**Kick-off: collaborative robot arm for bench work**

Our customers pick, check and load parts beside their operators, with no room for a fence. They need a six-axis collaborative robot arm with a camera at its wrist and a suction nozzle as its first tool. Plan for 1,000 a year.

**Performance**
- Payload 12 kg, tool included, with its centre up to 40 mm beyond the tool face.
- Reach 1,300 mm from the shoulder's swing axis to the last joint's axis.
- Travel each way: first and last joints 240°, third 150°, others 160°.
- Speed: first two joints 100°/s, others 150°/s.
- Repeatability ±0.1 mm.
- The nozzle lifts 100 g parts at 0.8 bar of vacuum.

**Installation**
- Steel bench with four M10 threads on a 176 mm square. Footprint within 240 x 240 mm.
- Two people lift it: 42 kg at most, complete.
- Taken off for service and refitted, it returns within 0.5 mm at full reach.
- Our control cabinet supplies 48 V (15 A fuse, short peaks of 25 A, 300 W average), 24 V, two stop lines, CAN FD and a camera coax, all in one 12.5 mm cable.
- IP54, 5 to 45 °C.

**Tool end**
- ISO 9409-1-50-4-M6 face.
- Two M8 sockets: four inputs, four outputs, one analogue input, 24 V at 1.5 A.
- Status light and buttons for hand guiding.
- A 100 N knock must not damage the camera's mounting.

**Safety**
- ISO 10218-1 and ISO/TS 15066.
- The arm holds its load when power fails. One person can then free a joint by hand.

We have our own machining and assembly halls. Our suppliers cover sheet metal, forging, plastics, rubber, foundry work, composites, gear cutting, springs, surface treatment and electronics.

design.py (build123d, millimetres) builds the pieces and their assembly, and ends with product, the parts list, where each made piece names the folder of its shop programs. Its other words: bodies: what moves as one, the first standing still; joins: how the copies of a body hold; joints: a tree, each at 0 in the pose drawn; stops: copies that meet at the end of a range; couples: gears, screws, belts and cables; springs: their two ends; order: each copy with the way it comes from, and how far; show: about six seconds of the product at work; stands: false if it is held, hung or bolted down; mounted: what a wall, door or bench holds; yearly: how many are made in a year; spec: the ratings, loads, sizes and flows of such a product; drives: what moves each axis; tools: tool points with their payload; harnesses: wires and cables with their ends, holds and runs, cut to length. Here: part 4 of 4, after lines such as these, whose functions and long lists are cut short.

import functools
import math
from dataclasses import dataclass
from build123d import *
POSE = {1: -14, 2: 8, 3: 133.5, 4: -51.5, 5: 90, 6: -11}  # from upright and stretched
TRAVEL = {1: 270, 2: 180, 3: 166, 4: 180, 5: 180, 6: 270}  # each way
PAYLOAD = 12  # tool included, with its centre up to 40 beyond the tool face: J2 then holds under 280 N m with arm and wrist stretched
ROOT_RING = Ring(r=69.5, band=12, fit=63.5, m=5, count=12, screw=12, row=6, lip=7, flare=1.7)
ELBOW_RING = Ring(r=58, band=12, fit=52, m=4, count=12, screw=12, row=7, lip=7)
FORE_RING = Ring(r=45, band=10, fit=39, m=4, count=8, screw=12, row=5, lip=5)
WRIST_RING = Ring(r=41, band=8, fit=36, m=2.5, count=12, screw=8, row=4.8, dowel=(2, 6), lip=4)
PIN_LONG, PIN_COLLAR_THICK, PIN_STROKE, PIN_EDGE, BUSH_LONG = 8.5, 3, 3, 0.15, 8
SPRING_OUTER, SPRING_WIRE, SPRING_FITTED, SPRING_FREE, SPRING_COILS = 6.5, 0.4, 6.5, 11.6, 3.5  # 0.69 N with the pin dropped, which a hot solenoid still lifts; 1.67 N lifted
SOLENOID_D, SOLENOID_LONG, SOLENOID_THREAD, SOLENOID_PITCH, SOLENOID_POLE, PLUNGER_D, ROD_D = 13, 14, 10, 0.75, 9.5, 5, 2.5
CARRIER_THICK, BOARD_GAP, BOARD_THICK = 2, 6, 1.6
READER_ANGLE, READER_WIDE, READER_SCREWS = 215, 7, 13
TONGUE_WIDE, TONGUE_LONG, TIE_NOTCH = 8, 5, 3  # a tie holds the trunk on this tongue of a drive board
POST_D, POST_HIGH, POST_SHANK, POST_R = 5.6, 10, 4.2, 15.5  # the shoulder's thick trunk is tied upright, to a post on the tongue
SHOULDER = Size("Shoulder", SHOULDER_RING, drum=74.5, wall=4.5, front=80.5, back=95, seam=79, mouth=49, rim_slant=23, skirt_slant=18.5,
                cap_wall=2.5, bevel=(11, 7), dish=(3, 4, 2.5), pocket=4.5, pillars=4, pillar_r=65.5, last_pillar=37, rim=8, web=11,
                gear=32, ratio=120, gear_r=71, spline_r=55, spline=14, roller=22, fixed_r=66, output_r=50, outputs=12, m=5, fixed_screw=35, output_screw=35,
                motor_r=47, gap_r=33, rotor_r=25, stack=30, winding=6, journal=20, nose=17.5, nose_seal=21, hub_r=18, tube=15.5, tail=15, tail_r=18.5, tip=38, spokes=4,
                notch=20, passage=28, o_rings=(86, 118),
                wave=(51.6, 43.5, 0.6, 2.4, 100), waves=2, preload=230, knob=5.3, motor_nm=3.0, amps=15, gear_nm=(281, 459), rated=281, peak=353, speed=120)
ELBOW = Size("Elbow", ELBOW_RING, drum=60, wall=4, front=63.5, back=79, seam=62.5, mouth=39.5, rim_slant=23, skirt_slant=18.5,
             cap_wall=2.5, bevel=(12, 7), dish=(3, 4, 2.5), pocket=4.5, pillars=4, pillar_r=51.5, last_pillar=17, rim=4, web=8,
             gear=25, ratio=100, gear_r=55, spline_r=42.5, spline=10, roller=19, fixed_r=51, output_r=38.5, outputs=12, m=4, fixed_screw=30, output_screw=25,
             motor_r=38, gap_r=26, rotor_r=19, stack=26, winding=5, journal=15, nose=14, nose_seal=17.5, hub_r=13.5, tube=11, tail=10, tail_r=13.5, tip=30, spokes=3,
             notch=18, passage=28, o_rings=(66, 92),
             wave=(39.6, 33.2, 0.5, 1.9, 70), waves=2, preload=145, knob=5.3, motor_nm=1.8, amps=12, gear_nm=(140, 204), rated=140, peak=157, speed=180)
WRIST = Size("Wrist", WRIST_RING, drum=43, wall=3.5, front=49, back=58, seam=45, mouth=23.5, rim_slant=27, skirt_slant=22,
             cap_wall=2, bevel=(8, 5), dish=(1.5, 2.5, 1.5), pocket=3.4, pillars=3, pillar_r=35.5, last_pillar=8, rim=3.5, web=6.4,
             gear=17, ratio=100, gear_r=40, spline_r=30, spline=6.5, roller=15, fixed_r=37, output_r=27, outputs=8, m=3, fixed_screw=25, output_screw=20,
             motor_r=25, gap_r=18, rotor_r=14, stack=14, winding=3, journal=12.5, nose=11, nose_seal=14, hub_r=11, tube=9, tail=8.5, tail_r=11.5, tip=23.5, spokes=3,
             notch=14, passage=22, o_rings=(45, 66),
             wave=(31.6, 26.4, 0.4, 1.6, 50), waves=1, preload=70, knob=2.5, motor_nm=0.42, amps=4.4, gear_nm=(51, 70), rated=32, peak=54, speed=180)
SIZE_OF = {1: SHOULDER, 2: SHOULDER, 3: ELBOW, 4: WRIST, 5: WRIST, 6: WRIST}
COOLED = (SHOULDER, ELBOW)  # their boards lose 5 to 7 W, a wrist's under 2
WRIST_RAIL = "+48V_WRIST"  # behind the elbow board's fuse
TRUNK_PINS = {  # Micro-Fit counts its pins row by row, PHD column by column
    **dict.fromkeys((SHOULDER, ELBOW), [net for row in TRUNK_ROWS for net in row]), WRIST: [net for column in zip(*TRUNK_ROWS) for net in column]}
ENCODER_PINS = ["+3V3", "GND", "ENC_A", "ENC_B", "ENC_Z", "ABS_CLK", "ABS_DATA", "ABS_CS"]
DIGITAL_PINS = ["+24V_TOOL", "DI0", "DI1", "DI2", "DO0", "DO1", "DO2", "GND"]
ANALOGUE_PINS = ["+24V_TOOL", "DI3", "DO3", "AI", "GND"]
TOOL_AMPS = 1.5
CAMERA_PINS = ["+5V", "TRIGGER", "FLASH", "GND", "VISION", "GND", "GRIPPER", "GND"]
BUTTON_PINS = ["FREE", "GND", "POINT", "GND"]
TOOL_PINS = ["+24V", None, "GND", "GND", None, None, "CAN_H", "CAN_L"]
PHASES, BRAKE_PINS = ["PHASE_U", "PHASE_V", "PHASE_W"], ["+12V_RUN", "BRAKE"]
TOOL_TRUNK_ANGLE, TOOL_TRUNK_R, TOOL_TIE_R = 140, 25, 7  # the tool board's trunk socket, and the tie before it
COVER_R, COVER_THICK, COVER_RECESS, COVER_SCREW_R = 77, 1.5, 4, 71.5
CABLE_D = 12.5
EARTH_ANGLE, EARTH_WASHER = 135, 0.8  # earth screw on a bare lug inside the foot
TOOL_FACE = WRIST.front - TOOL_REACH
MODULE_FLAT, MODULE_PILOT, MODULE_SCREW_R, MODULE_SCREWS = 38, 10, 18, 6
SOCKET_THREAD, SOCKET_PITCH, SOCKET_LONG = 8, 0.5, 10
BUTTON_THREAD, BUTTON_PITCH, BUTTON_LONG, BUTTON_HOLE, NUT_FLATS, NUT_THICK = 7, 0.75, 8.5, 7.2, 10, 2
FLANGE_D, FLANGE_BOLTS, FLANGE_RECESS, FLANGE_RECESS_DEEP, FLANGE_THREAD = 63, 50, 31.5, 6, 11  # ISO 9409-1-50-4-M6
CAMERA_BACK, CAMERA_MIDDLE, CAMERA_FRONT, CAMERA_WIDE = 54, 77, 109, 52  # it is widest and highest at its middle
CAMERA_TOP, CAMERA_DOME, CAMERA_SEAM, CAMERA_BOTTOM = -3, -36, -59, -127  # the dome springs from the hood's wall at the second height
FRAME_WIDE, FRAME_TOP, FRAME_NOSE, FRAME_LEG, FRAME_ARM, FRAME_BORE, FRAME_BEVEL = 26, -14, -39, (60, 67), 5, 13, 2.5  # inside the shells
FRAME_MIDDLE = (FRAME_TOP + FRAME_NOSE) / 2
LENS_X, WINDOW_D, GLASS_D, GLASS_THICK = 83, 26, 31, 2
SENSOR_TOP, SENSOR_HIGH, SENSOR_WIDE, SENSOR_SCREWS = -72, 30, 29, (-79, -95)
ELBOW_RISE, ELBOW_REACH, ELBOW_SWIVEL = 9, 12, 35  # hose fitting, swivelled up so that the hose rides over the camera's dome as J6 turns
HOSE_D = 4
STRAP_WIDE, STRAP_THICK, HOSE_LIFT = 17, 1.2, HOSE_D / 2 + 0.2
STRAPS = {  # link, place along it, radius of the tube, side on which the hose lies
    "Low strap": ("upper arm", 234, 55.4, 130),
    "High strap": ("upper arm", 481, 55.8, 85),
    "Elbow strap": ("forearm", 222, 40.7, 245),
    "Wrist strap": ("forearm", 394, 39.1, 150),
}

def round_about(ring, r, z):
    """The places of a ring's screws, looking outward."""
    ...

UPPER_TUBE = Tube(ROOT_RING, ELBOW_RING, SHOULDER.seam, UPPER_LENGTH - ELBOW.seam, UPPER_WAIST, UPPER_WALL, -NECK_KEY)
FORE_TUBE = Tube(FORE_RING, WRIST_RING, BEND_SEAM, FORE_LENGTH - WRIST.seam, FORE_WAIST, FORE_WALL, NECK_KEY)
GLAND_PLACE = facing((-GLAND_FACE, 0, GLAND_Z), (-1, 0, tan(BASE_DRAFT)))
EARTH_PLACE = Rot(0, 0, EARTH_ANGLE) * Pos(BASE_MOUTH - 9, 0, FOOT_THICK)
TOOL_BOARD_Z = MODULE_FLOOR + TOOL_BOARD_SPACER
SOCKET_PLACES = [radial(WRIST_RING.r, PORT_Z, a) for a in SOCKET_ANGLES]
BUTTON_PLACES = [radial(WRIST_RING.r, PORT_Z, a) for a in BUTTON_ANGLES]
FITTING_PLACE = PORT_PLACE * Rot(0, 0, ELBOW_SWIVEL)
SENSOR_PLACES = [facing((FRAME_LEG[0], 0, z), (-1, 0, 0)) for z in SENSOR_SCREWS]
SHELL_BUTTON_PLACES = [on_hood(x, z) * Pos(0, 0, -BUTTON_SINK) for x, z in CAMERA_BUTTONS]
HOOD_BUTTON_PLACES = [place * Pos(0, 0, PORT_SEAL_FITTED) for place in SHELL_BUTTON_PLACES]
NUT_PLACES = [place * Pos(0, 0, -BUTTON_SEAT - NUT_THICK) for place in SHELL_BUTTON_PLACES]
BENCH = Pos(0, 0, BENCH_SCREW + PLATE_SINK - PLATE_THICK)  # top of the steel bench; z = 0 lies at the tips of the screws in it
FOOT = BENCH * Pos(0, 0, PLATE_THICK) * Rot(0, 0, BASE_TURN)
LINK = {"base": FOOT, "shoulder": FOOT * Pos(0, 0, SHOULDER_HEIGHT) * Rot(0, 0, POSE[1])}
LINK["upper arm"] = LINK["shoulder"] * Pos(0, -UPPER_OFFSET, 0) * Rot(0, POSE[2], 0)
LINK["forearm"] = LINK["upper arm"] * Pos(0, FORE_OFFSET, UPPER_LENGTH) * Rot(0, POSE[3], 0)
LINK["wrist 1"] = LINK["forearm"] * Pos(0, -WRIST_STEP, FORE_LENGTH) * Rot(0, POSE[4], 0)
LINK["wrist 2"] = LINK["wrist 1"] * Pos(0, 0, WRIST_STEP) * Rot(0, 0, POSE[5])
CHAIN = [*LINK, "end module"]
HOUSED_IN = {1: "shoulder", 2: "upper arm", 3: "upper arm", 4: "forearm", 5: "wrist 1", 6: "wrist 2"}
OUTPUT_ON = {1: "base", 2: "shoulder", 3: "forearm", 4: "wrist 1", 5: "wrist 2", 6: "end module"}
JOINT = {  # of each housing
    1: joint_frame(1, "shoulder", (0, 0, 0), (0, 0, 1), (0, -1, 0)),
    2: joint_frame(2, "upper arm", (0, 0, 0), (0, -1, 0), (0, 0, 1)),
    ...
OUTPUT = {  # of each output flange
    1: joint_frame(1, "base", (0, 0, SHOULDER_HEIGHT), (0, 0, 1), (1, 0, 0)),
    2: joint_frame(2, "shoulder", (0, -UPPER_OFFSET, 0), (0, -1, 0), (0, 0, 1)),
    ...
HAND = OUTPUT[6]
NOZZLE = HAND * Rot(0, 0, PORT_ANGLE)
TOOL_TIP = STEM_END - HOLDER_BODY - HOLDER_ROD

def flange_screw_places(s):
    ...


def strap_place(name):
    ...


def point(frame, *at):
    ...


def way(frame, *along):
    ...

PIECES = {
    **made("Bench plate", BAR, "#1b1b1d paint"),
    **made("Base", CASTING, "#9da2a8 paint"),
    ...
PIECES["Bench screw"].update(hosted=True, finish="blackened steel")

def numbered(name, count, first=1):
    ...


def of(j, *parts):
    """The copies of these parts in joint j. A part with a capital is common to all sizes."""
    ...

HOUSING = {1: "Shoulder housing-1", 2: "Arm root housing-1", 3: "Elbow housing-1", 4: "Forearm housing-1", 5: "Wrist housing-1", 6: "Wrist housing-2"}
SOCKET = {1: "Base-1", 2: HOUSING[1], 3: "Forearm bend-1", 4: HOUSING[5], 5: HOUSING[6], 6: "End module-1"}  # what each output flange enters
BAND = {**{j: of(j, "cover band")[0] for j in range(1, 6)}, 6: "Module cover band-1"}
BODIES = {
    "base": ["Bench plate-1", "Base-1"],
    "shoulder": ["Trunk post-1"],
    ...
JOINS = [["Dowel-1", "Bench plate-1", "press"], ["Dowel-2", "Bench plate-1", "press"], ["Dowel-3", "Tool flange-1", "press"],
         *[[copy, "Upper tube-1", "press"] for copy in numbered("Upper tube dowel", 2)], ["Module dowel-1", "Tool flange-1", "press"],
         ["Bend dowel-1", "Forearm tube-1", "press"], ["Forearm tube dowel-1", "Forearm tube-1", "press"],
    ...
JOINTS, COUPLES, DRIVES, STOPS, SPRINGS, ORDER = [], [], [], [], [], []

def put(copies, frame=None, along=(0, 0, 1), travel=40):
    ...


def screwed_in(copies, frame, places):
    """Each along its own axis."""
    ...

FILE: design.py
def stretched(copy):
    return {"put": [copy], "in_place": "opened"}  # a closed rubber ring; a cover band is parked on its link before the joint is shut, and then rolled over the screws


def keyed(j):
    return put(of(j, "flange dowel"), JOINT[j])


def module_order(j):
    """A joint is built on the bench, from both ends of its housing."""
    s, frame = SIZE_OF[j], JOINT[j]
    inner, outer, washers, plates, guards = (of(j, part) for part in ("ball bearing inner ring", "ball bearing outer ring", "friction washer", "pressure plate", "cable guard"))
    brake = [*of(j, "thrust collar"), plates[0], washers[0], *of(j, "brake ratchet"), washers[1], plates[1], *of(j, "brake wave washer", "encoder hub", "motor encoder ring")]

    def rear(copies):
        return put(copies, frame, (0, 0, 1), s.top)

    def front(copies):
        return put(copies, frame, (0, 0, -1), s.top)

    anchor = rear(of(j, "Trunk post")) if s is SHOULDER else {"put": of(j, "Trunk saddle"), "path": [way(frame, TONGUE_LONG, 0, 0), way(frame, 0, 0, 30)]}
    return [
        {"group": f"J{j} board", "steps": [put(of(j, "drive board")), anchor]},
        {"group": f"J{j} shaft", "steps": [put(of(j, "motor shaft")), rear(of(j, "rotor")), rear([inner[1], outer[1]])]},
        {"group": f"J{j} output", "steps": [put(of(j, "output flange")), rear(of(j, "front seal")), rear(of(j, "cable tube")), front(guards[:1]),
                                            rear(of(j, "spline seal")), *map(stretched, of(j, "gap ring", "wiper ring"))]},
        {"group": f"J{j} shield", "steps": [put(of(j, "end shield")), rear(of(j, "Pin bush"))]},
        {"group": f"J{j} catch", "steps": [put(of(j, "Catch pin")), rear(of(j, "Solenoid plunger")), put(of(j, "Link pin"), frame, (1, 0, 0)), rear(of(j, "Catch spring"))]},
        {"group": f"J{j}", "steps": [
            put([HOUSING[j]]), *[keyed(i) for i in SOCKET if SOCKET[i] == HOUSING[j]],
            rear([inner[0], outer[0]]), rear(of(j, "stator")), rear([f"@J{j} shaft"]), front(of(j, "rear seal")),
            rear(of(j, "preload washer")), rear([f"@J{j} shield"]), rear(of(j, "Shield standoff")), front(of(j, "brim seal")),
            front(of(j, "flexspline", "output bearing outer ring", "output bearing inner ring", "circular spline", "wave generator")),
            front(of(j, "gear screw")), *[rear([copy]) for copy in brake], rear([f"@J{j} catch"]),
            front([f"@J{j} output"]), front(of(j, "output screw")), rear(of(j, "output encoder ring")), rear(of(j, "tube bearing inner ring", "tube bearing outer ring")),
            *[rear(of(j, part)) for part in ("tube nut", "carrier plate", "Board standoff", "Tie post", "encoder head", "Encoder screw", "Brake solenoid", "release knob")],
            *[rear(of(j, part)) for part in ("Heat bridge", "Bridge screw", "Thermal pad") if s in COOLED],
            rear(guards[1:]), rear([f"@J{j} board"]), rear(of(j, "cap standoff"))]},
    ]


for j, s in SIZE_OF.items():
    frame, case, shaft = JOINT[j], HOUSED_IN[j], of(j, "motor shaft")[0]
    BODIES[case] += [HOUSING[j], *of(j, "cap", "cap gasket", "Cap washer", "Cap screw", "output bearing outer ring", "flexspline", "gear screw", "rear seal", "stator",
                                     "ball bearing outer ring", "preload washer", "end shield", "carrier plate", "encoder head", "Encoder screw", "drive board",
                                     "Shield standoff", "Board standoff", "cap standoff", "Tie post", "Brake solenoid", "Catch spring", "Pin bush", "tube bearing outer ring",
                                     "brim seal", "Heat bridge", "Bridge screw", "Thermal pad", "Trunk saddle")]
    BODIES[OUTPUT_ON[j]] += [BAND[j], *of(j, "circular spline", "output bearing inner ring", "output flange", "output screw", "flange screw", "front seal",
                                          "cable tube", "cable guard", "output encoder ring", "tube bearing inner ring", "tube nut", "wiper ring", "flange dowel",
                                          "spline seal", "gap ring")]
    BODIES[f"J{j} rotor"] = of(j, "motor shaft", "rotor", "wave generator", "ball bearing inner ring", "thrust collar", "pressure plate", "friction washer",
                               "brake wave washer", "encoder hub", "motor encoder ring")
    BODIES[f"J{j} ratchet"] = of(j, "brake ratchet")
    BODIES[f"J{j} catch pin"] = of(j, "Catch pin", "Solenoid plunger", "Link pin", "release knob")
    JOINS += [
        *[[copy, shaft, "press"] for copy in of(j, "wave generator", "ball bearing inner ring")],
        [*of(j, "rotor"), shaft, "glue"], [*of(j, "stator"), HOUSING[j], "glue"], [*of(j, "rear seal"), HOUSING[j], "press"],
        [of(j, "ball bearing outer ring")[0], HOUSING[j], "glue"], [*of(j, "motor encoder ring", "encoder hub"), "glue"],
        *[[washer, plate, "glue"] for washer, plate in zip(of(j, "friction washer"), of(j, "pressure plate"))],
        *[[copy, *of(j, "cable tube"), "press"] for copy in of(j, "cable guard")],
        [*of(j, "cable tube", "output flange"), "press"], [*of(j, "front seal", "output flange"), "press"], [*of(j, "flange dowel"), SOCKET[j], "press"],
        [*of(j, "Pin bush", "end shield"), "press"], [*of(j, "Link pin", "Solenoid plunger"), "press"],
        *[[pad, *of(j, "Heat bridge"), "glue"] for pad in of(j, "Thermal pad")], *[[saddle, *of(j, "drive board"), "press"] for saddle in of(j, "Trunk saddle")],
    ]
    sense = 1 if j in (1, 4, 6) else -1  # the axis counts toward the cap, or away from it
    centre, axis = point(frame, 0, 0, s.spline + 1 + s.roller / 2), way(frame, 0, 0, sense)
    JOINTS += [
        {"name": f"J{j}", "type": "hinge", "on": CHAIN[j - 1], "moves": CHAIN[j], "at": centre, "axis": axis, "range": [-TRAVEL[j] - POSE[j], TRAVEL[j] - POSE[j]]},
        {"name": f"J{j} motor", "type": "hinge", "on": case, "moves": f"J{j} rotor", "at": point(frame, 0, 0, s.stack_z), "axis": axis},
        {"name": f"J{j} brake slip", "type": "hinge", "on": f"J{j} rotor", "moves": f"J{j} ratchet", "at": point(frame, 0, 0, s.ratchet_z + 1), "axis": axis,
         "holds_by": [of(j, "friction washer")[1], *of(j, "brake ratchet")]},
        {"name": f"J{j} brake", "type": "slide", "on": case, "moves": f"J{j} catch pin", "at": point(frame, 0, -s.pin_r, s.carrier_z),
         "axis": way(frame, 0, 0, -1), "range": [0, PIN_STROKE]},
    ]
    # With the flexspline held, the circular spline turns with the motor at one more than the nominal ratio.
    COUPLES.append({"follows": f"J{j} motor", "drive": f"J{j}", "ratio": (s.ratio + 1) * (-1 if case == CHAIN[j] else 1),
                    "between": of(j, "wave generator", "flexspline" if case == CHAIN[j] else "circular spline"), "unit": True})
    DRIVES.append({"joint": f"J{j}", "by": of(j, "stator", "rotor"), "rated": s.rated, "peak": s.peak, "speed": s.speed, "brake": True})
    STOPS += [{"joint": f"J{j} brake", "at": 0, "between": of(j, "Solenoid plunger", "Brake solenoid")},
              {"joint": f"J{j} brake", "at": PIN_STROKE, "between": of(j, "Catch pin", "Pin bush")}]
    SPRINGS.append({"copy": of(j, "Catch spring")[0], "from": [case, point(frame, 0, -s.pin_r, s.carrier_z)],
                    "to": [f"J{j} catch pin", point(frame, 0, -s.pin_r, s.carrier_z - SPRING_FITTED)]})
    ORDER += module_order(j)


def flange_closed(j):
    return [*screwed_in(of(j, "flange screw"), OUTPUT[j], flange_screw_places(SIZE_OF[j])), stretched(BAND[j])]


def tube_closed(link, ring, screw, band):
    return [*screwed_in(numbered(screw, ring.count), LINK[link], round_about(ring, ring.floor, 0)), stretched(band)]


BELOW, SIDE = (0, 0, -1), (1, 0, 0)
ORDER += [
    {"group": "foot", "steps": [put(["Base-1"]), put(["Cable gland-1"], FOOT * GLAND_PLACE), *[put([f"Earth {part}-1"], FOOT, travel=80) for part in ("washer", "screw")],
                                put(["Base cover gasket-1"], FOOT, BELOW), put(["Base cover-1"], FOOT, BELOW), put(numbered("Cover screw", 4), FOOT, BELOW)]},
    {"group": "frame", "steps": [put(["Camera frame-1"]), put(numbered("Frame dowel", 2), HAND, (-1, 0, 0)), *[put([copy], HAND, (-1, 0, 0)) for copy in ("Camera grommet-1", "Frame seal-1")]]},
    {"group": "end module", "steps": [
        put(["Tool flange-1"]), put(["Dowel-3"], HAND, BELOW), put(["Module dowel-1"], HAND), put(["Light ring-1"], HAND), put(["End module-1"], HAND), keyed(6),
        put(numbered("Module screw", MODULE_SCREWS), HAND, travel=50),
        put(numbered("Board spacer", 3), HAND), put(["Tool board-1"], HAND), put(numbered("Board screw", 3), HAND),
        *screwed_in(numbered("Socket seal", 2) + numbered("Button seal", 2), HAND, SOCKET_PLACES + BUTTON_PLACES),
        *screwed_in(["Digital socket-1", "Analogue socket-1", "Button-1", "Button-2", *numbered("Socket cap", 2)], HAND, SOCKET_PLACES + BUTTON_PLACES + SOCKET_PLACES),
        put(["@frame"], HAND, SIDE), put(numbered("Frame screw", 4), HAND, SIDE, 60), put(["Camera-1", "Ring light-1"], HAND, SIDE),
        *screwed_in(numbered("Camera screw", 2), HAND, SENSOR_PLACES)]},
    {"group": "hood", "steps": [put(["Camera hood-1"]), *screwed_in(numbered("Button seal", 2, 3) + numbered("Button", 2, 3), HAND, 2 * SHELL_BUTTON_PLACES),
                                *[{"put": [nut], "path": [way(HAND * place, 0, 0, -12), way(HAND, 0, 0, -45)]} for nut, place in zip(numbered("Button nut", 2), NUT_PLACES)]]},
    {"group": "cup", "steps": [put(["Camera cup-1"]), put(["Camera window-1"], HAND, travel=80), put(["Camera gasket-1"], HAND)]},
    {"group": "nozzle", "steps": [put(["Tool adapter-1"]), put(["Nozzle stem-1"], HAND, BELOW), put(["Stem screw-1"], HAND), put(["Hose fitting-1"], NOZZLE * FITTING_PLACE),
                                  put(["Cup holder-1"], HAND, BELOW), put(["Suction cup-1"], HAND, BELOW)]},
    {"group": "upper tube", "steps": [put(["Upper tube-1"]), put(["Upper tube dowel-1"], LINK["upper arm"], BELOW), put(["Upper tube dowel-2"], LINK["upper arm"])]},
    {"group": "bend", "steps": [put(["Forearm bend-1"]), keyed(3)]},
    {"group": "forearm tube", "steps": [put(["Forearm tube-1"]), put(["Bend dowel-1"], LINK["forearm"], BELOW), put(["Forearm tube dowel-1"], LINK["forearm"])]},
    {"group": "shoulder", "steps": [put(["@J1"]), put(["@J2"], JOINT[2]), *flange_closed(2)]},  # off the base, a straight driver reaches all round J2's flange
    put(["Bench plate-1"]), put(numbered("Bench screw", 4), FOOT, travel=60), put(numbered("Dowel", 2), FOOT),
    put(["@foot"], FOOT), put(numbered("Base washer", 4), FOOT, travel=80), put(numbered("Base bolt", 4), FOOT, travel=100),
    keyed(1), put(["@shoulder"], JOINT[1]), *flange_closed(1),
    put(["@upper tube"], LINK["upper arm"]), *tube_closed("upper arm", ROOT_RING, "Root screw", "Root cover band-1"),
    put(["@J3"], LINK["upper arm"]), *tube_closed("upper arm", ELBOW_RING, "Upper tube screw", "Elbow cover band-2"),
    put(["@bend"], JOINT[3], BELOW), *flange_closed(3),
    put(["@forearm tube"], LINK["forearm"]), *tube_closed("forearm", FORE_RING, "Bend screw", "Forearm cover band-1"),
    put(["@J4"], LINK["forearm"]), *tube_closed("forearm", WRIST_RING, "Forearm tube screw", "Wrist cover band-3"),
    put(["@J5"], JOINT[4], BELOW), *flange_closed(4),
    put(["@J6"], JOINT[5], BELOW), *flange_closed(5),
    put(["@end module"], HAND, BELOW), *flange_closed(6),
    {"put": ["@hood"], "path": [way(HAND, 0, 0, 7.5), way(HAND, 2.8, 0, 0), way(HAND, 0, 0, 60), way(HAND, 80, 0, 0)]},  # its neck passes the wider wrist drum, and then goes in under it
    put(["Hood screw-1"], HAND), put(["@cup"], HAND, BELOW, 80), put(numbered("Cup screw", 2), HAND, BELOW),
    *[put(of(j, part), JOINT[j], travel=90) for j in JOINT for part in ("cap gasket", "cap", "Cap washer", "Cap screw")],
    put(["@nozzle"], HAND, BELOW),
    *[{"put": [screw], "path": [way(HAND, 0, 0, -20), way(HAND, 0, side * 80, 0)]} for screw, side in zip(numbered("Adapter screw", 4), (1, 1, -1, -1))],
    *[{"put": [f"{name}-1"], "in_place": "tied"} for name in STRAPS],
]


# ================================================================ wiring
# Rails, all from the control box, which is left out:
#   +48V    10 A, peaks of 25 A (the controller shares these among the axes), fused 15 A in the box: from board to board to the six three-phase bridges
#           (phases 15, 15, 12 and 3 x 4.4 A; at peak torque 18, 18, 13 and 3 x 7 A); each board makes 12 V (gates, brake) and 3.3 V (logic, encoders).
#           It runs on four contacts and wires and returns, with the 24 V, on five: 3.75 and 3.4 A each at the fuse's rating, on contacts of 5 A.
#           The wrist, which takes 9 A with all three drives at rated torque and speed, is fused 10 A on the elbow's board: 2.5 and 2.4 A on contacts of 3 A.
#   +24V    fused 2 A in the box: passed through to the tool board, for the tool sockets (fused 1.5 A), the light ring and the camera's 5 V
#   STOP_A, STOP_B   48 V 5 mA each, through two contacts of the box's safety relay, which tries each alone at every start. A frees the gate drivers, B switches
#           their 12 V on; either cuts the drives and the brake solenoids, and each joint reads both back. The stop button makes a category 1 stop: the motors
#           brake the arm, and then the relay drops both channels and +48V. So the pins fall at standstill, and meet a running ratchet only in a fault.
# The camera's pictures go down a coax in each loom, and cross each board on a short 50 ohm track between its sockets J6 and J7.
# On a drive board J1 and J2 carry the trunk, J3 the motor, J4 the brake and J5 both encoders.
# On the tool board J1 takes the trunk, J2 the camera with its buttons, J3 and J4 the tool sockets (contacts of 2 A) and J5 the module's buttons.
SIGNAL_WIRES = {"+24V": ("AWG24", "orange", 2), "STOP_A": ("AWG26", "violet", 0.01), "STOP_B": ("AWG26", "grey", 0.01),
                "CAN_H": ("AWG28", "yellow", 0.05), "CAN_L": ("AWG28", "blue", 0.05)}
BUS = ("CAN_H", "CAN_L")
PAIR = {"kind": "2x0.08 twisted pair PTFE flex, robot cable", "d": 1.1}
# A wrist's cable tube alone twists its loom by 1820 degrees a metre, which the pair, the finest coax and every single wire bear. Where there is less twist the coax
# is thicker and loses less: from the camera to the box 18.5 dB of the 19.5 that the link bears at 3 Gbit/s.
COAX_D = {"base cable": 3.3, "at rest": 1.13, "long": 0.81, "shoulder": 0.5, "fine": 0.37}
COLOURS = ("red", "black", "white", "green", "yellow", "blue", "brown", "grey")
TIE_HIGH, TRUNK_R = {3: 4.2, 4: 3.6, 5: 3.6, 6: 2.8, None: 2.8}, 7.8  # the middle of a trunk above a joint's board or the tool board, and beside the shoulder's post
ALONG = (0, 0, 1)


def socket_of(j, ref):
    return {"board": of(j, "drive board")[0] if j else "Tool board-1", "ref": ref}


def wire_end(copy, by, frame, at, out, row=None, **more):
    return {"on": copy, "by": by, "at": point(frame, *at), "out": way(frame, *out), **({"row": way(frame, *row)} if row else {}), **more}


def trunk_cores(first, second, size, amps):
    """Joins the like pins of two plugs: net, both pins, size, colour and amps."""
    kinds, free, cores = {"+48V": (size, "red", amps), "GND": (size, "black", amps), **SIGNAL_WIRES}, list(second), []
    for pin, net in enumerate(first, 1):
        if net and net in free:
            cores.append((net, pin, free.index(net) + 1, *kinds[net]))
            free[free.index(net)] = None
    return cores


def fine_wires(nets, end="b", first=1, amps=0.1, gauge=28):
    return [[net, f"a.{first + k}", f"{end}.{k + 1}", f"AWG{gauge} {COLOURS[k]} PTFE", amps] for k, net in enumerate(nets)]


def down_the_shaft(j):
    s = SIZE_OF[j]
    return [point(JOINT[j], 0, 0, z) for z in (s.carrier_z, s.stack_z, s.out_end)]


def carrier_tie(j):
    s = SIZE_OF[j]
    out, under = NECK_TIE[s]
    return {"tie": of(j, "Tie post")[0], "at": point(JOINT[j], s.notch_r + out, 0, s.board_z - under), "along": way(JOINT[j], *ALONG)}


def board_tie(j):
    """Where a trunk comes out of a hollow shaft it is tied to the board, so that its twist ends short of the plug."""
    if SIZE_OF.get(j) is SHOULDER:
        return {"tie": of(j, "Trunk post")[0], "at": point(JOINT[j], TRUNK_R, 0, SHOULDER.board_z + BOARD_THICK + POST_HIGH - 3), "along": way(JOINT[j], *ALONG)}
    if j:
        seat, place = of(j, "Trunk saddle")[0], JOINT[j] * Pos(-SIZE_OF[j].tie_r, 0, SIZE_OF[j].board_z)
    else:
        seat, place = "Tool board-1", HAND * Rot(0, 0, TOOL_TRUNK_ANGLE) * Pos(TOOL_TIE_R, 0, TOOL_BOARD_Z)
    return {"tie": seat, "at": point(place, 0, 0, BOARD_THICK + TIE_HIGH[j]), "along": way(place, *SIDE)}


def up_the_neck(j):
    s = SIZE_OF[j]
    return [point(JOINT[j], s.notch_r + 5, 0, s.shield_z + 1)]


def coax(grade, first, second):
    return {"kind": "50 ohm coax PTFE flex, robot cable", "d": COAX_D[grade], "from": first, "to": second}


def bus_pair(cores, first, second):
    return {**PAIR, "from": first, "to": second, "cores": [[net, str(m), str(n), colour, load] for net, m, n, _, colour, load in cores if net in BUS]}


def loom_end(name, j, ref, after=None):
    """The plug, the coax's plug and the tie of a loom at one board, and the runs between them. The contacts that come out of a shaft get their housing there."""
    s, step = SIZE_OF.get(j), {"after": after} if after else {}
    board = JOINT[j] * Pos(0, 0, s.board_z) if j else HAND * Pos(0, 0, TOOL_BOARD_Z)
    wires, leaves, pigtail = TAILS[s, ref]
    ends = {name: socket_of(j, ref) | step | ({"fitted_in_place": True} if j and ref == "J1" else {}),
            f"{name} coax": socket_of(j, "J6" if ref == "J1" else "J7") | step | {"exit": way(board * Rot(0, 0, leaves), *SIDE)}}
    runs = [[end, long, *(point(board, *at) for at in places), f"{name} tie"] for end, (long, *places) in zip(ends, (wires, pigtail))]
    return ends, {f"{name} tie": (carrier_tie(j) if ref == "J2" else board_tie(j)) | step}, runs


def loom(name, home, far, plugged, run, gauge, amps, grade, cover=None):
    """One length of the trunk. It is laid, tied and plugged into its home joint on the bench. Its other end, with finished plugs, is led up the open neck
    of the next joint as the two are brought together, and is plugged and tied there, under the open cap, after the step named."""
    (ends, holds, runs), (far_ends, far_holds, far_runs) = loom_end("a", *home), loom_end("b", *far, plugged)
    cores = trunk_cores(TRUNK_PINS[SIZE_OF[home[0]]], TRUNK_PINS[SIZE_OF[far[0]]] if far[0] else TOOL_PINS, f"AWG{gauge}", amps)
    return {"name": name, "after": of(home[0], "cap standoff")[0], "ends": ends | far_ends, "holds": holds | far_holds,
            "runs": [*runs, {"via": ["a tie", *run, "b tie"], **({"cover": cover} if cover else {})}, *far_runs],
            "wires": [[f"{WRIST_RAIL}>{net}" if (home, net) == ((3, "J1"), "+48V") else net, f"a.{m}", f"b.{n}", f"{size} {colour} PTFE flex", load]
                      for net, m, n, size, colour, load in cores if net not in BUS],
            "cables": [bus_pair(cores, "a", "b"), coax(grade, "a coax", "b coax")]}


def leads(name, after, socket, end, run, wires):
    return {"name": name, "after": after, "ends": {"a": socket, "b": end}, "runs": [["a", *run, "b"]], "wires": wires}


CUT = {SHOULDER: (61, 29, 22), ELBOW: (59, 23, 21), WRIST: (48, 18, 19)}  # free lengths of the motor, brake and encoder leads
NECK_TIE = {SHOULDER: (3.4, 3.5), ELBOW: (3.4, 2.3), WRIST: (3, 3.5)}  # the trunk's middle at its tie: from the floor of its way, and under the board
TAILS = {  # from a socket to its tie: length and way over the board of the wires; the angle at which the coax leaves its plug; its length and way
    (SHOULDER, "J1"): ([46, (-13, 0, 10), (-6, 0, 19), (3, 0, 20)], 135, [50, (-9, -14, 10), (0, -5, 21)]),
    (SHOULDER, "J2"): ([17.5], 20, [70, (22, -17, 8), (45, -16, 8)]),
    (ELBOW, "J1"): ([8], 150, [27, (-14, -9, 7)]),
    (ELBOW, "J2"): ([16], 10, [60, (18, -15, 9), (38, -15, 8)]),
    (WRIST, "J1"): ([8], 150, [22, (-12, -7, 6)]),
    (WRIST, "J2"): ([13], 25, [45, (14, -11, 7), (27, -10, 7)]),
    (None, "J1"): ([7], 180, [27, (-4, 12, 7)]),
}


def joint_leads(j):
    s, frame, board = SIZE_OF[j], JOINT[j], of(j, "cap standoff")[0]  # the step that screws the board down
    reader, gauge = frame * Rot(0, 0, READER_ANGLE), 22 if s is WRIST else 16
    return [
        leads(f"J{j} motor leads", *of(j, "stator"), {**socket_of(j, "J3"), "after": board},
              wire_end(*of(j, "stator"), "lead", frame, (0, s.motor_r - 1.7, s.stack_z + s.stack + s.winding / 2), (0, 1, 0), SIDE, pitch=2.5),
              [CUT[s][0], point(frame, 0, s.notch_r + 4, s.shield_z + 3), point(frame, 0, s.notch_r + 5, s.board_z)],
              [[net, f"a.{k}", f"b.{k}", f"AWG{gauge} {COLOURS[k - 1]} PTFE", s.amps] for k, net in enumerate(PHASES, 1)]),
        leads(f"J{j} brake leads", board, socket_of(j, "J4"),
              wire_end(*of(j, "Brake solenoid"), "lead", frame, (SOLENOID_D / 2, -s.pin_r, s.carrier_z + SOLENOID_LONG + 1), SIDE, (0, 1, 0), pitch=1.25),
              [CUT[s][1]], fine_wires(BRAKE_PINS, amps=0.35)),
        leads(f"J{j} encoder leads", board, socket_of(j, "J5"),
              wire_end(*of(j, "encoder head"), "lead", reader, (s.reader_r + 5, 0, s.carrier_z + CARRIER_THICK + 1.4), SIDE, (0, 1, 0), pitch=1),
              [CUT[s][2], point(reader, s.disc_r + 13, 0, s.board_z + 1)], fine_wires(ENCODER_PINS)),
    ]


def over_bench(*places):
    return [point(BENCH, *at) for at in places]


def soldered(copy, place, long, pitch):
    return wire_end(copy, "solder", HAND * place, (0, 0, -long), BELOW, SIDE, pitch=pitch)


INLET = FOOT * GLAND_PLACE
COAX_JOINT = FOOT * Pos(-22, -38, COVER_RECESS + 4.2)  # the fine coax through J1 plugs into the base cable's; the pair lies on the base cover in a dab of silicone
BASE_TRUNK = trunk_cores(TRUNK_PINS[SHOULDER], TRUNK_PINS[SHOULDER], "0.75 mm2", 3.75)
BASE_CORES = [(net, f"b.{pin}", size if "mm2" in size else "0.08 mm2" if net in BUS else "0.25 mm2", colour, amps) for net, pin, _, size, colour, amps in BASE_TRUNK]
BASE_CORES.append(("PE", "earth.1", "1.5 mm2", "green-yellow", 0))
BASE_ENDS, BASE_TIE, BASE_TAILS = loom_end("b", 1, "J1", "@shoulder")
UP_THE_ARM = [*up_the_neck(2), *[point(LINK["upper arm"], 0, 0, z) for z in (UPPER_TUBE.start + 30, UPPER_TUBE.end - 30)], *up_the_neck(3)]

UP_THE_FOREARM = [*down_the_shaft(3), *[point(LINK["forearm"], 0, 0, z) for z in (FORE_TUBE.start, FORE_TUBE.end - 30)], *up_the_neck(4)]
TOOL_COIL = [point(HAND * Rot(0, 0, TOOL_TRUNK_ANGLE - 90 + 67.5 * k), 14, 0, -18 - 2.25 * k) for k in range(5)]  # a loose turn that winds and unwinds with J6


def strap_hold(name):
    """The wrist loop starts where the hose comes out under the last strap's edge."""
    along = STRAP_WIDE / 2 - 1 if name == "Wrist strap" else 0
    return {"by": f"{name}-1", "at": point(strap_place(name), STRAPS[name][2] + HOSE_LIFT, 0, along), "along": way(strap_place(name), *ALONG), "after": f"{name}-1"}


BASE_LOOP = ["ejector", 511, *over_bench((-148, -25, 124), (-72, -52, 233), (-11, -70, 307)), "Low strap"]
UPPER_RUN = ["Low strap", 253, point(LINK["upper arm"], -18, 56, 358), "High strap"]
ELBOW_LOOP = ["High strap", 455, *over_bench((112, -56, 724), (84, -29, 765), (72, 15, 796), (102, 59, 808), (154, 71, 793), (198, 58, 760), (229, 44, 714)), "Elbow strap"]
FORE_RUN = ["Elbow strap", 197, point(LINK["forearm"], -38, -29, 308), "Wrist strap"]
WRIST_LOOP = ["Wrist strap", 665, *over_bench((390, 123, 496), (433, 74, 473), (471, 17, 462), (512, -38, 447), (559, -78, 416), (603, -82, 364), (621, -41, 312),
                                             (605, 18, 281), (571, 77, 264)), "nozzle"]
HARNESSES = [
    *[harness for j in JOINT for harness in joint_leads(j)],
    {"name": "Base cable", "after": "Earth screw-1",
     "ends": {"box": {"by": "open", "at": point(BENCH, -165, -50, 8), "out": [0, -0.9, 0.4]},
              "a": {"by": "strip", "at": point(INLET, 0, 0, -25), "along": way(INLET, *BELOW)},
              "earth": wire_end("Earth screw-1", "ring M4", FOOT * EARTH_PLACE, (0, 0, EARTH_WASHER), (-1, 0, 0), ALONG),
              **{name: {"by": "SMA", "at": point(COAX_JOINT, 0, 0, 0), "out": way(COAX_JOINT, side, 0, 0), "body": "base", "mates": f"Base cable.{other}"}
                 for name, other, side in (("jack", "plug", 1), ("plug", "jack", -1))},
              **BASE_ENDS},
     "holds": {"gland": {"by": "Cable gland-1", "at": point(INLET, 0, 0, 21), "along": way(INLET, *BELOW)},
               "fork": {"at": point(INLET, 0, 0, -50), "along": way(INLET, *BELOW)},
               "dab": {"by": "glue", "on": "Base cover-1", "after": "@foot", "at": point(COAX_JOINT, 39, 0, 0), "along": way(COAX_JOINT, *SIDE)}, **BASE_TIE},
     "runs": [["box", 150, *over_bench((-158, -95, 36), (-128, -112, 58)), "gland", 46, "a"],
              ["a", 25, "fork", 216, *down_the_shaft(1)[:0:-1], "b tie"], ["a", 70, "earth"], *BASE_TAILS,
              ["fork", 135, point(FOOT, 10, 6, 14), point(FOOT, 38, -16, 10), "dab", 25, "jack"],
              ["plug", 66, point(FOOT, -52, -27, 18), point(FOOT, -60, -9, 28), "fork"]],
     "wires": [[net, f"a.{k}", end, f"{size} {colour} PTFE flex", amps] for k, (net, end, size, colour, amps) in enumerate(BASE_CORES, 1) if net not in BUS],
     # 3 m long, with the bus as a twisted pair and a coax for the camera, its screen earthed in the box; only its last stretch is listed
     "cables": [{"kind": f"{len(BASE_CORES)}-core screened robot cable", "d": CABLE_D, "from": "box", "to": "a",
                 "cores": [[net, str(k), str(k), f"{colour} {size}", amps] for k, (net, _, size, colour, amps) in enumerate(BASE_CORES, 1)]},
                bus_pair(BASE_TRUNK, "a", "b"), coax("base cable", "a", "jack"), coax("fine", "plug", "b coax")]},
    loom("Shoulder loom", (2, "J1"), (1, "J2"), BAND[2], [215, *down_the_shaft(2)[1:], *up_the_neck(1)], 20, 3.75, "shoulder"),
    loom("Upper arm loom", (2, "J2"), (3, "J2"), "Elbow cover band-2", [592, *UP_THE_ARM], 20, 3.75, "at rest", "braid"),
    loom("Forearm loom", (3, "J1"), (4, "J2"), "Wrist cover band-3", [706, *UP_THE_FOREARM], 24, 2.5, "long", "braid"),
    loom("Wrist 1 loom", (4, "J1"), (5, "J2"), BAND[4], [156, *down_the_shaft(4), *up_the_neck(5)], 24, 1.6, "fine"),
    loom("Wrist 2 loom", (5, "J1"), (6, "J2"), BAND[5], [156, *down_the_shaft(5), *up_the_neck(6)], 24, 1, "fine"),
    # Its loose turn lets this one be plugged and tied while the end module is held off.
    loom("Tool loom", (6, "J1"), (None, "J1"), None, [210, *down_the_shaft(6), *TOOL_COIL], 24, 1, "fine"),
    *[leads(f"{name} socket leads", f"{name} socket-1", socket_of(None, ref), soldered(f"{name} socket-1", place, SOCKET_LONG, 0.95), [long],
            [[net, *wire, TOOL_AMPS if net in ("+24V_TOOL", "GND") else amps] for net, *wire, amps in fine_wires(nets, gauge=26)])
      for name, ref, place, nets, long in zip(("Digital", "Analogue"), ("J3", "J4"), SOCKET_PLACES, (DIGITAL_PINS, ANALOGUE_PINS), (18, 18))],
    {"name": "Button leads", "after": "Button-2",
     "ends": {"a": socket_of(None, "J5"), **{f"button {k}": soldered(f"Button-{k}", place, BUTTON_LONG, 3) for k, place in enumerate(BUTTON_PLACES, 1)}},
     "runs": [["a", 20, "button 1"], ["a", 28, "button 2"]],
     "wires": fine_wires(BUTTON_PINS[:2], "button 1") + fine_wires(BUTTON_PINS[2:], "button 2", 3)},
    {"name": "Camera leads", "after": "Camera-1",
     "ends": {"a": {**socket_of(None, "J2"), "after": "Tool board-1"}, "camera": wire_end("Camera-1", "JST GH 4", HAND, (LENS_X + 6, 4, SENSOR_TOP), ALONG, (0, 1, 0)),
              "a coax": {**socket_of(None, "J7"), "after": "Tool board-1", "exit": way(HAND, *SIDE)},
              "picture": wire_end("Camera-1", "U.FL", HAND, (LENS_X + 6, -6, SENSOR_TOP), ALONG, exit=way(HAND, -1, 0, 0)),
              **{f"button {k}": soldered(f"Button-{k}", place, BUTTON_LONG, 3) for k, place in enumerate(HOOD_BUTTON_PLACES, 3)}},
     "holds": {"fork": {"at": point(HAND, FRAME_LEG[1] + 3, 0, FRAME_MIDDLE), "along": way(HAND, *SIDE)}},
     "runs": [["a", 45, "fork", 55, "camera"], ["fork", 60, "button 3"], ["fork", 50, "button 4"],
              ["a coax", 60, point(HAND, 26, 9, FRAME_MIDDLE), point(HAND, MODULE_FLAT, 4, FRAME_MIDDLE), "fork"],
              ["fork", 60, point(HAND, CAMERA_MIDDLE - 4, -6, CAMERA_SEAM), "picture"]],
     "cables": [coax("long", "a coax", "picture")],
     "wires": fine_wires(CAMERA_PINS[:4], "camera", amps=0.5) + fine_wires(CAMERA_PINS[4:6], "button 3", 5) + fine_wires(CAMERA_PINS[6:], "button 4", 7)},
    # The user's tool line. The elbow loop lies behind the upper arm, and the wrist loop swings out beside the wrist with the slack that J4 to J6 take up.
    {"name": "Vacuum hose", "after": "@nozzle",
     "ends": {"ejector": {"by": "open", "at": point(BENCH, -165, -35, 3), "out": [-0.15, 0, 1]},
              "nozzle": wire_end("Hose fitting-1", "fitting", NOZZLE * FITTING_PLACE, (ELBOW_REACH, 0, ELBOW_RISE), SIDE)},
     "holds": {name: strap_hold(name) for name in STRAPS},
     "runs": [BASE_LOOP, UPPER_RUN, ELBOW_LOOP, FORE_RUN, WRIST_LOOP],
     "cables": [{"kind": "black PU hose 4x2.5", "d": HOSE_D, "from": "ejector", "to": "nozzle"}]},
]

product = {
    "name": "Six-axis collaborative robot arm, 12 kg, 1300 mm, with wrist camera",
    "yearly": 1000,
    "pieces": PIECES,
    "bodies": BODIES,
    "joins": JOINS,
    "joints": JOINTS,
    "couples": COUPLES,
    "stops": STOPS,
    "springs": SPRINGS,
    "drives": DRIVES,
    "harnesses": HARNESSES,
    "tools": [{"on": "Tool flange-1", "at": point(HAND, 0, 0, TOOL_FACE), "payload_kg": PAYLOAD}],
    "order": ORDER,
    "stands": False,
    "mounted": ["Bench plate-1", *numbered("Bench screw", 4)],
    "show": [
        {"light": True, "seconds": 0.3},
        {"move": {"J2": 9.5, "J3": 1.5, "J4": -11}, "seconds": 0.8},
        {"move": {"J1": -30, "J2": -3, "J3": -35, "J4": 38, "J5": -60, "J6": 140}, "seconds": 1.3},
        {"move": {"J1": -85, "J2": 27, "J3": -21, "J4": -6, "J5": 0, "J6": -140}, "seconds": 2},
        {"move": {"J2": 12, "J3": -22, "J4": 10}, "seconds": 0.6},
        {"move": {"J1": 0, "J2": 0, "J3": 0, "J4": 0, "J6": 0}, "seconds": 1.4},
    ],
    "spec": {"grams": 36600,
             "volts": 48, "watts": 300, "ip": 54, "mates": [["Tool flange-1", f"PCD {FLANGE_BOLTS}"]],
             "loads": [{"on": "Tool flange-1", "newtons": 10 * PAYLOAD}],
             "flows": [{"of": "air", "bar": 0.8, "in": point(HAND, 0, 0, TOOL_TIP - 3), "out": point(NOZZLE * FITTING_PLACE, ELBOW_REACH - 2, 0, ELBOW_RISE), "bore": 1.5}]},  # 0.8 bar of vacuum
}
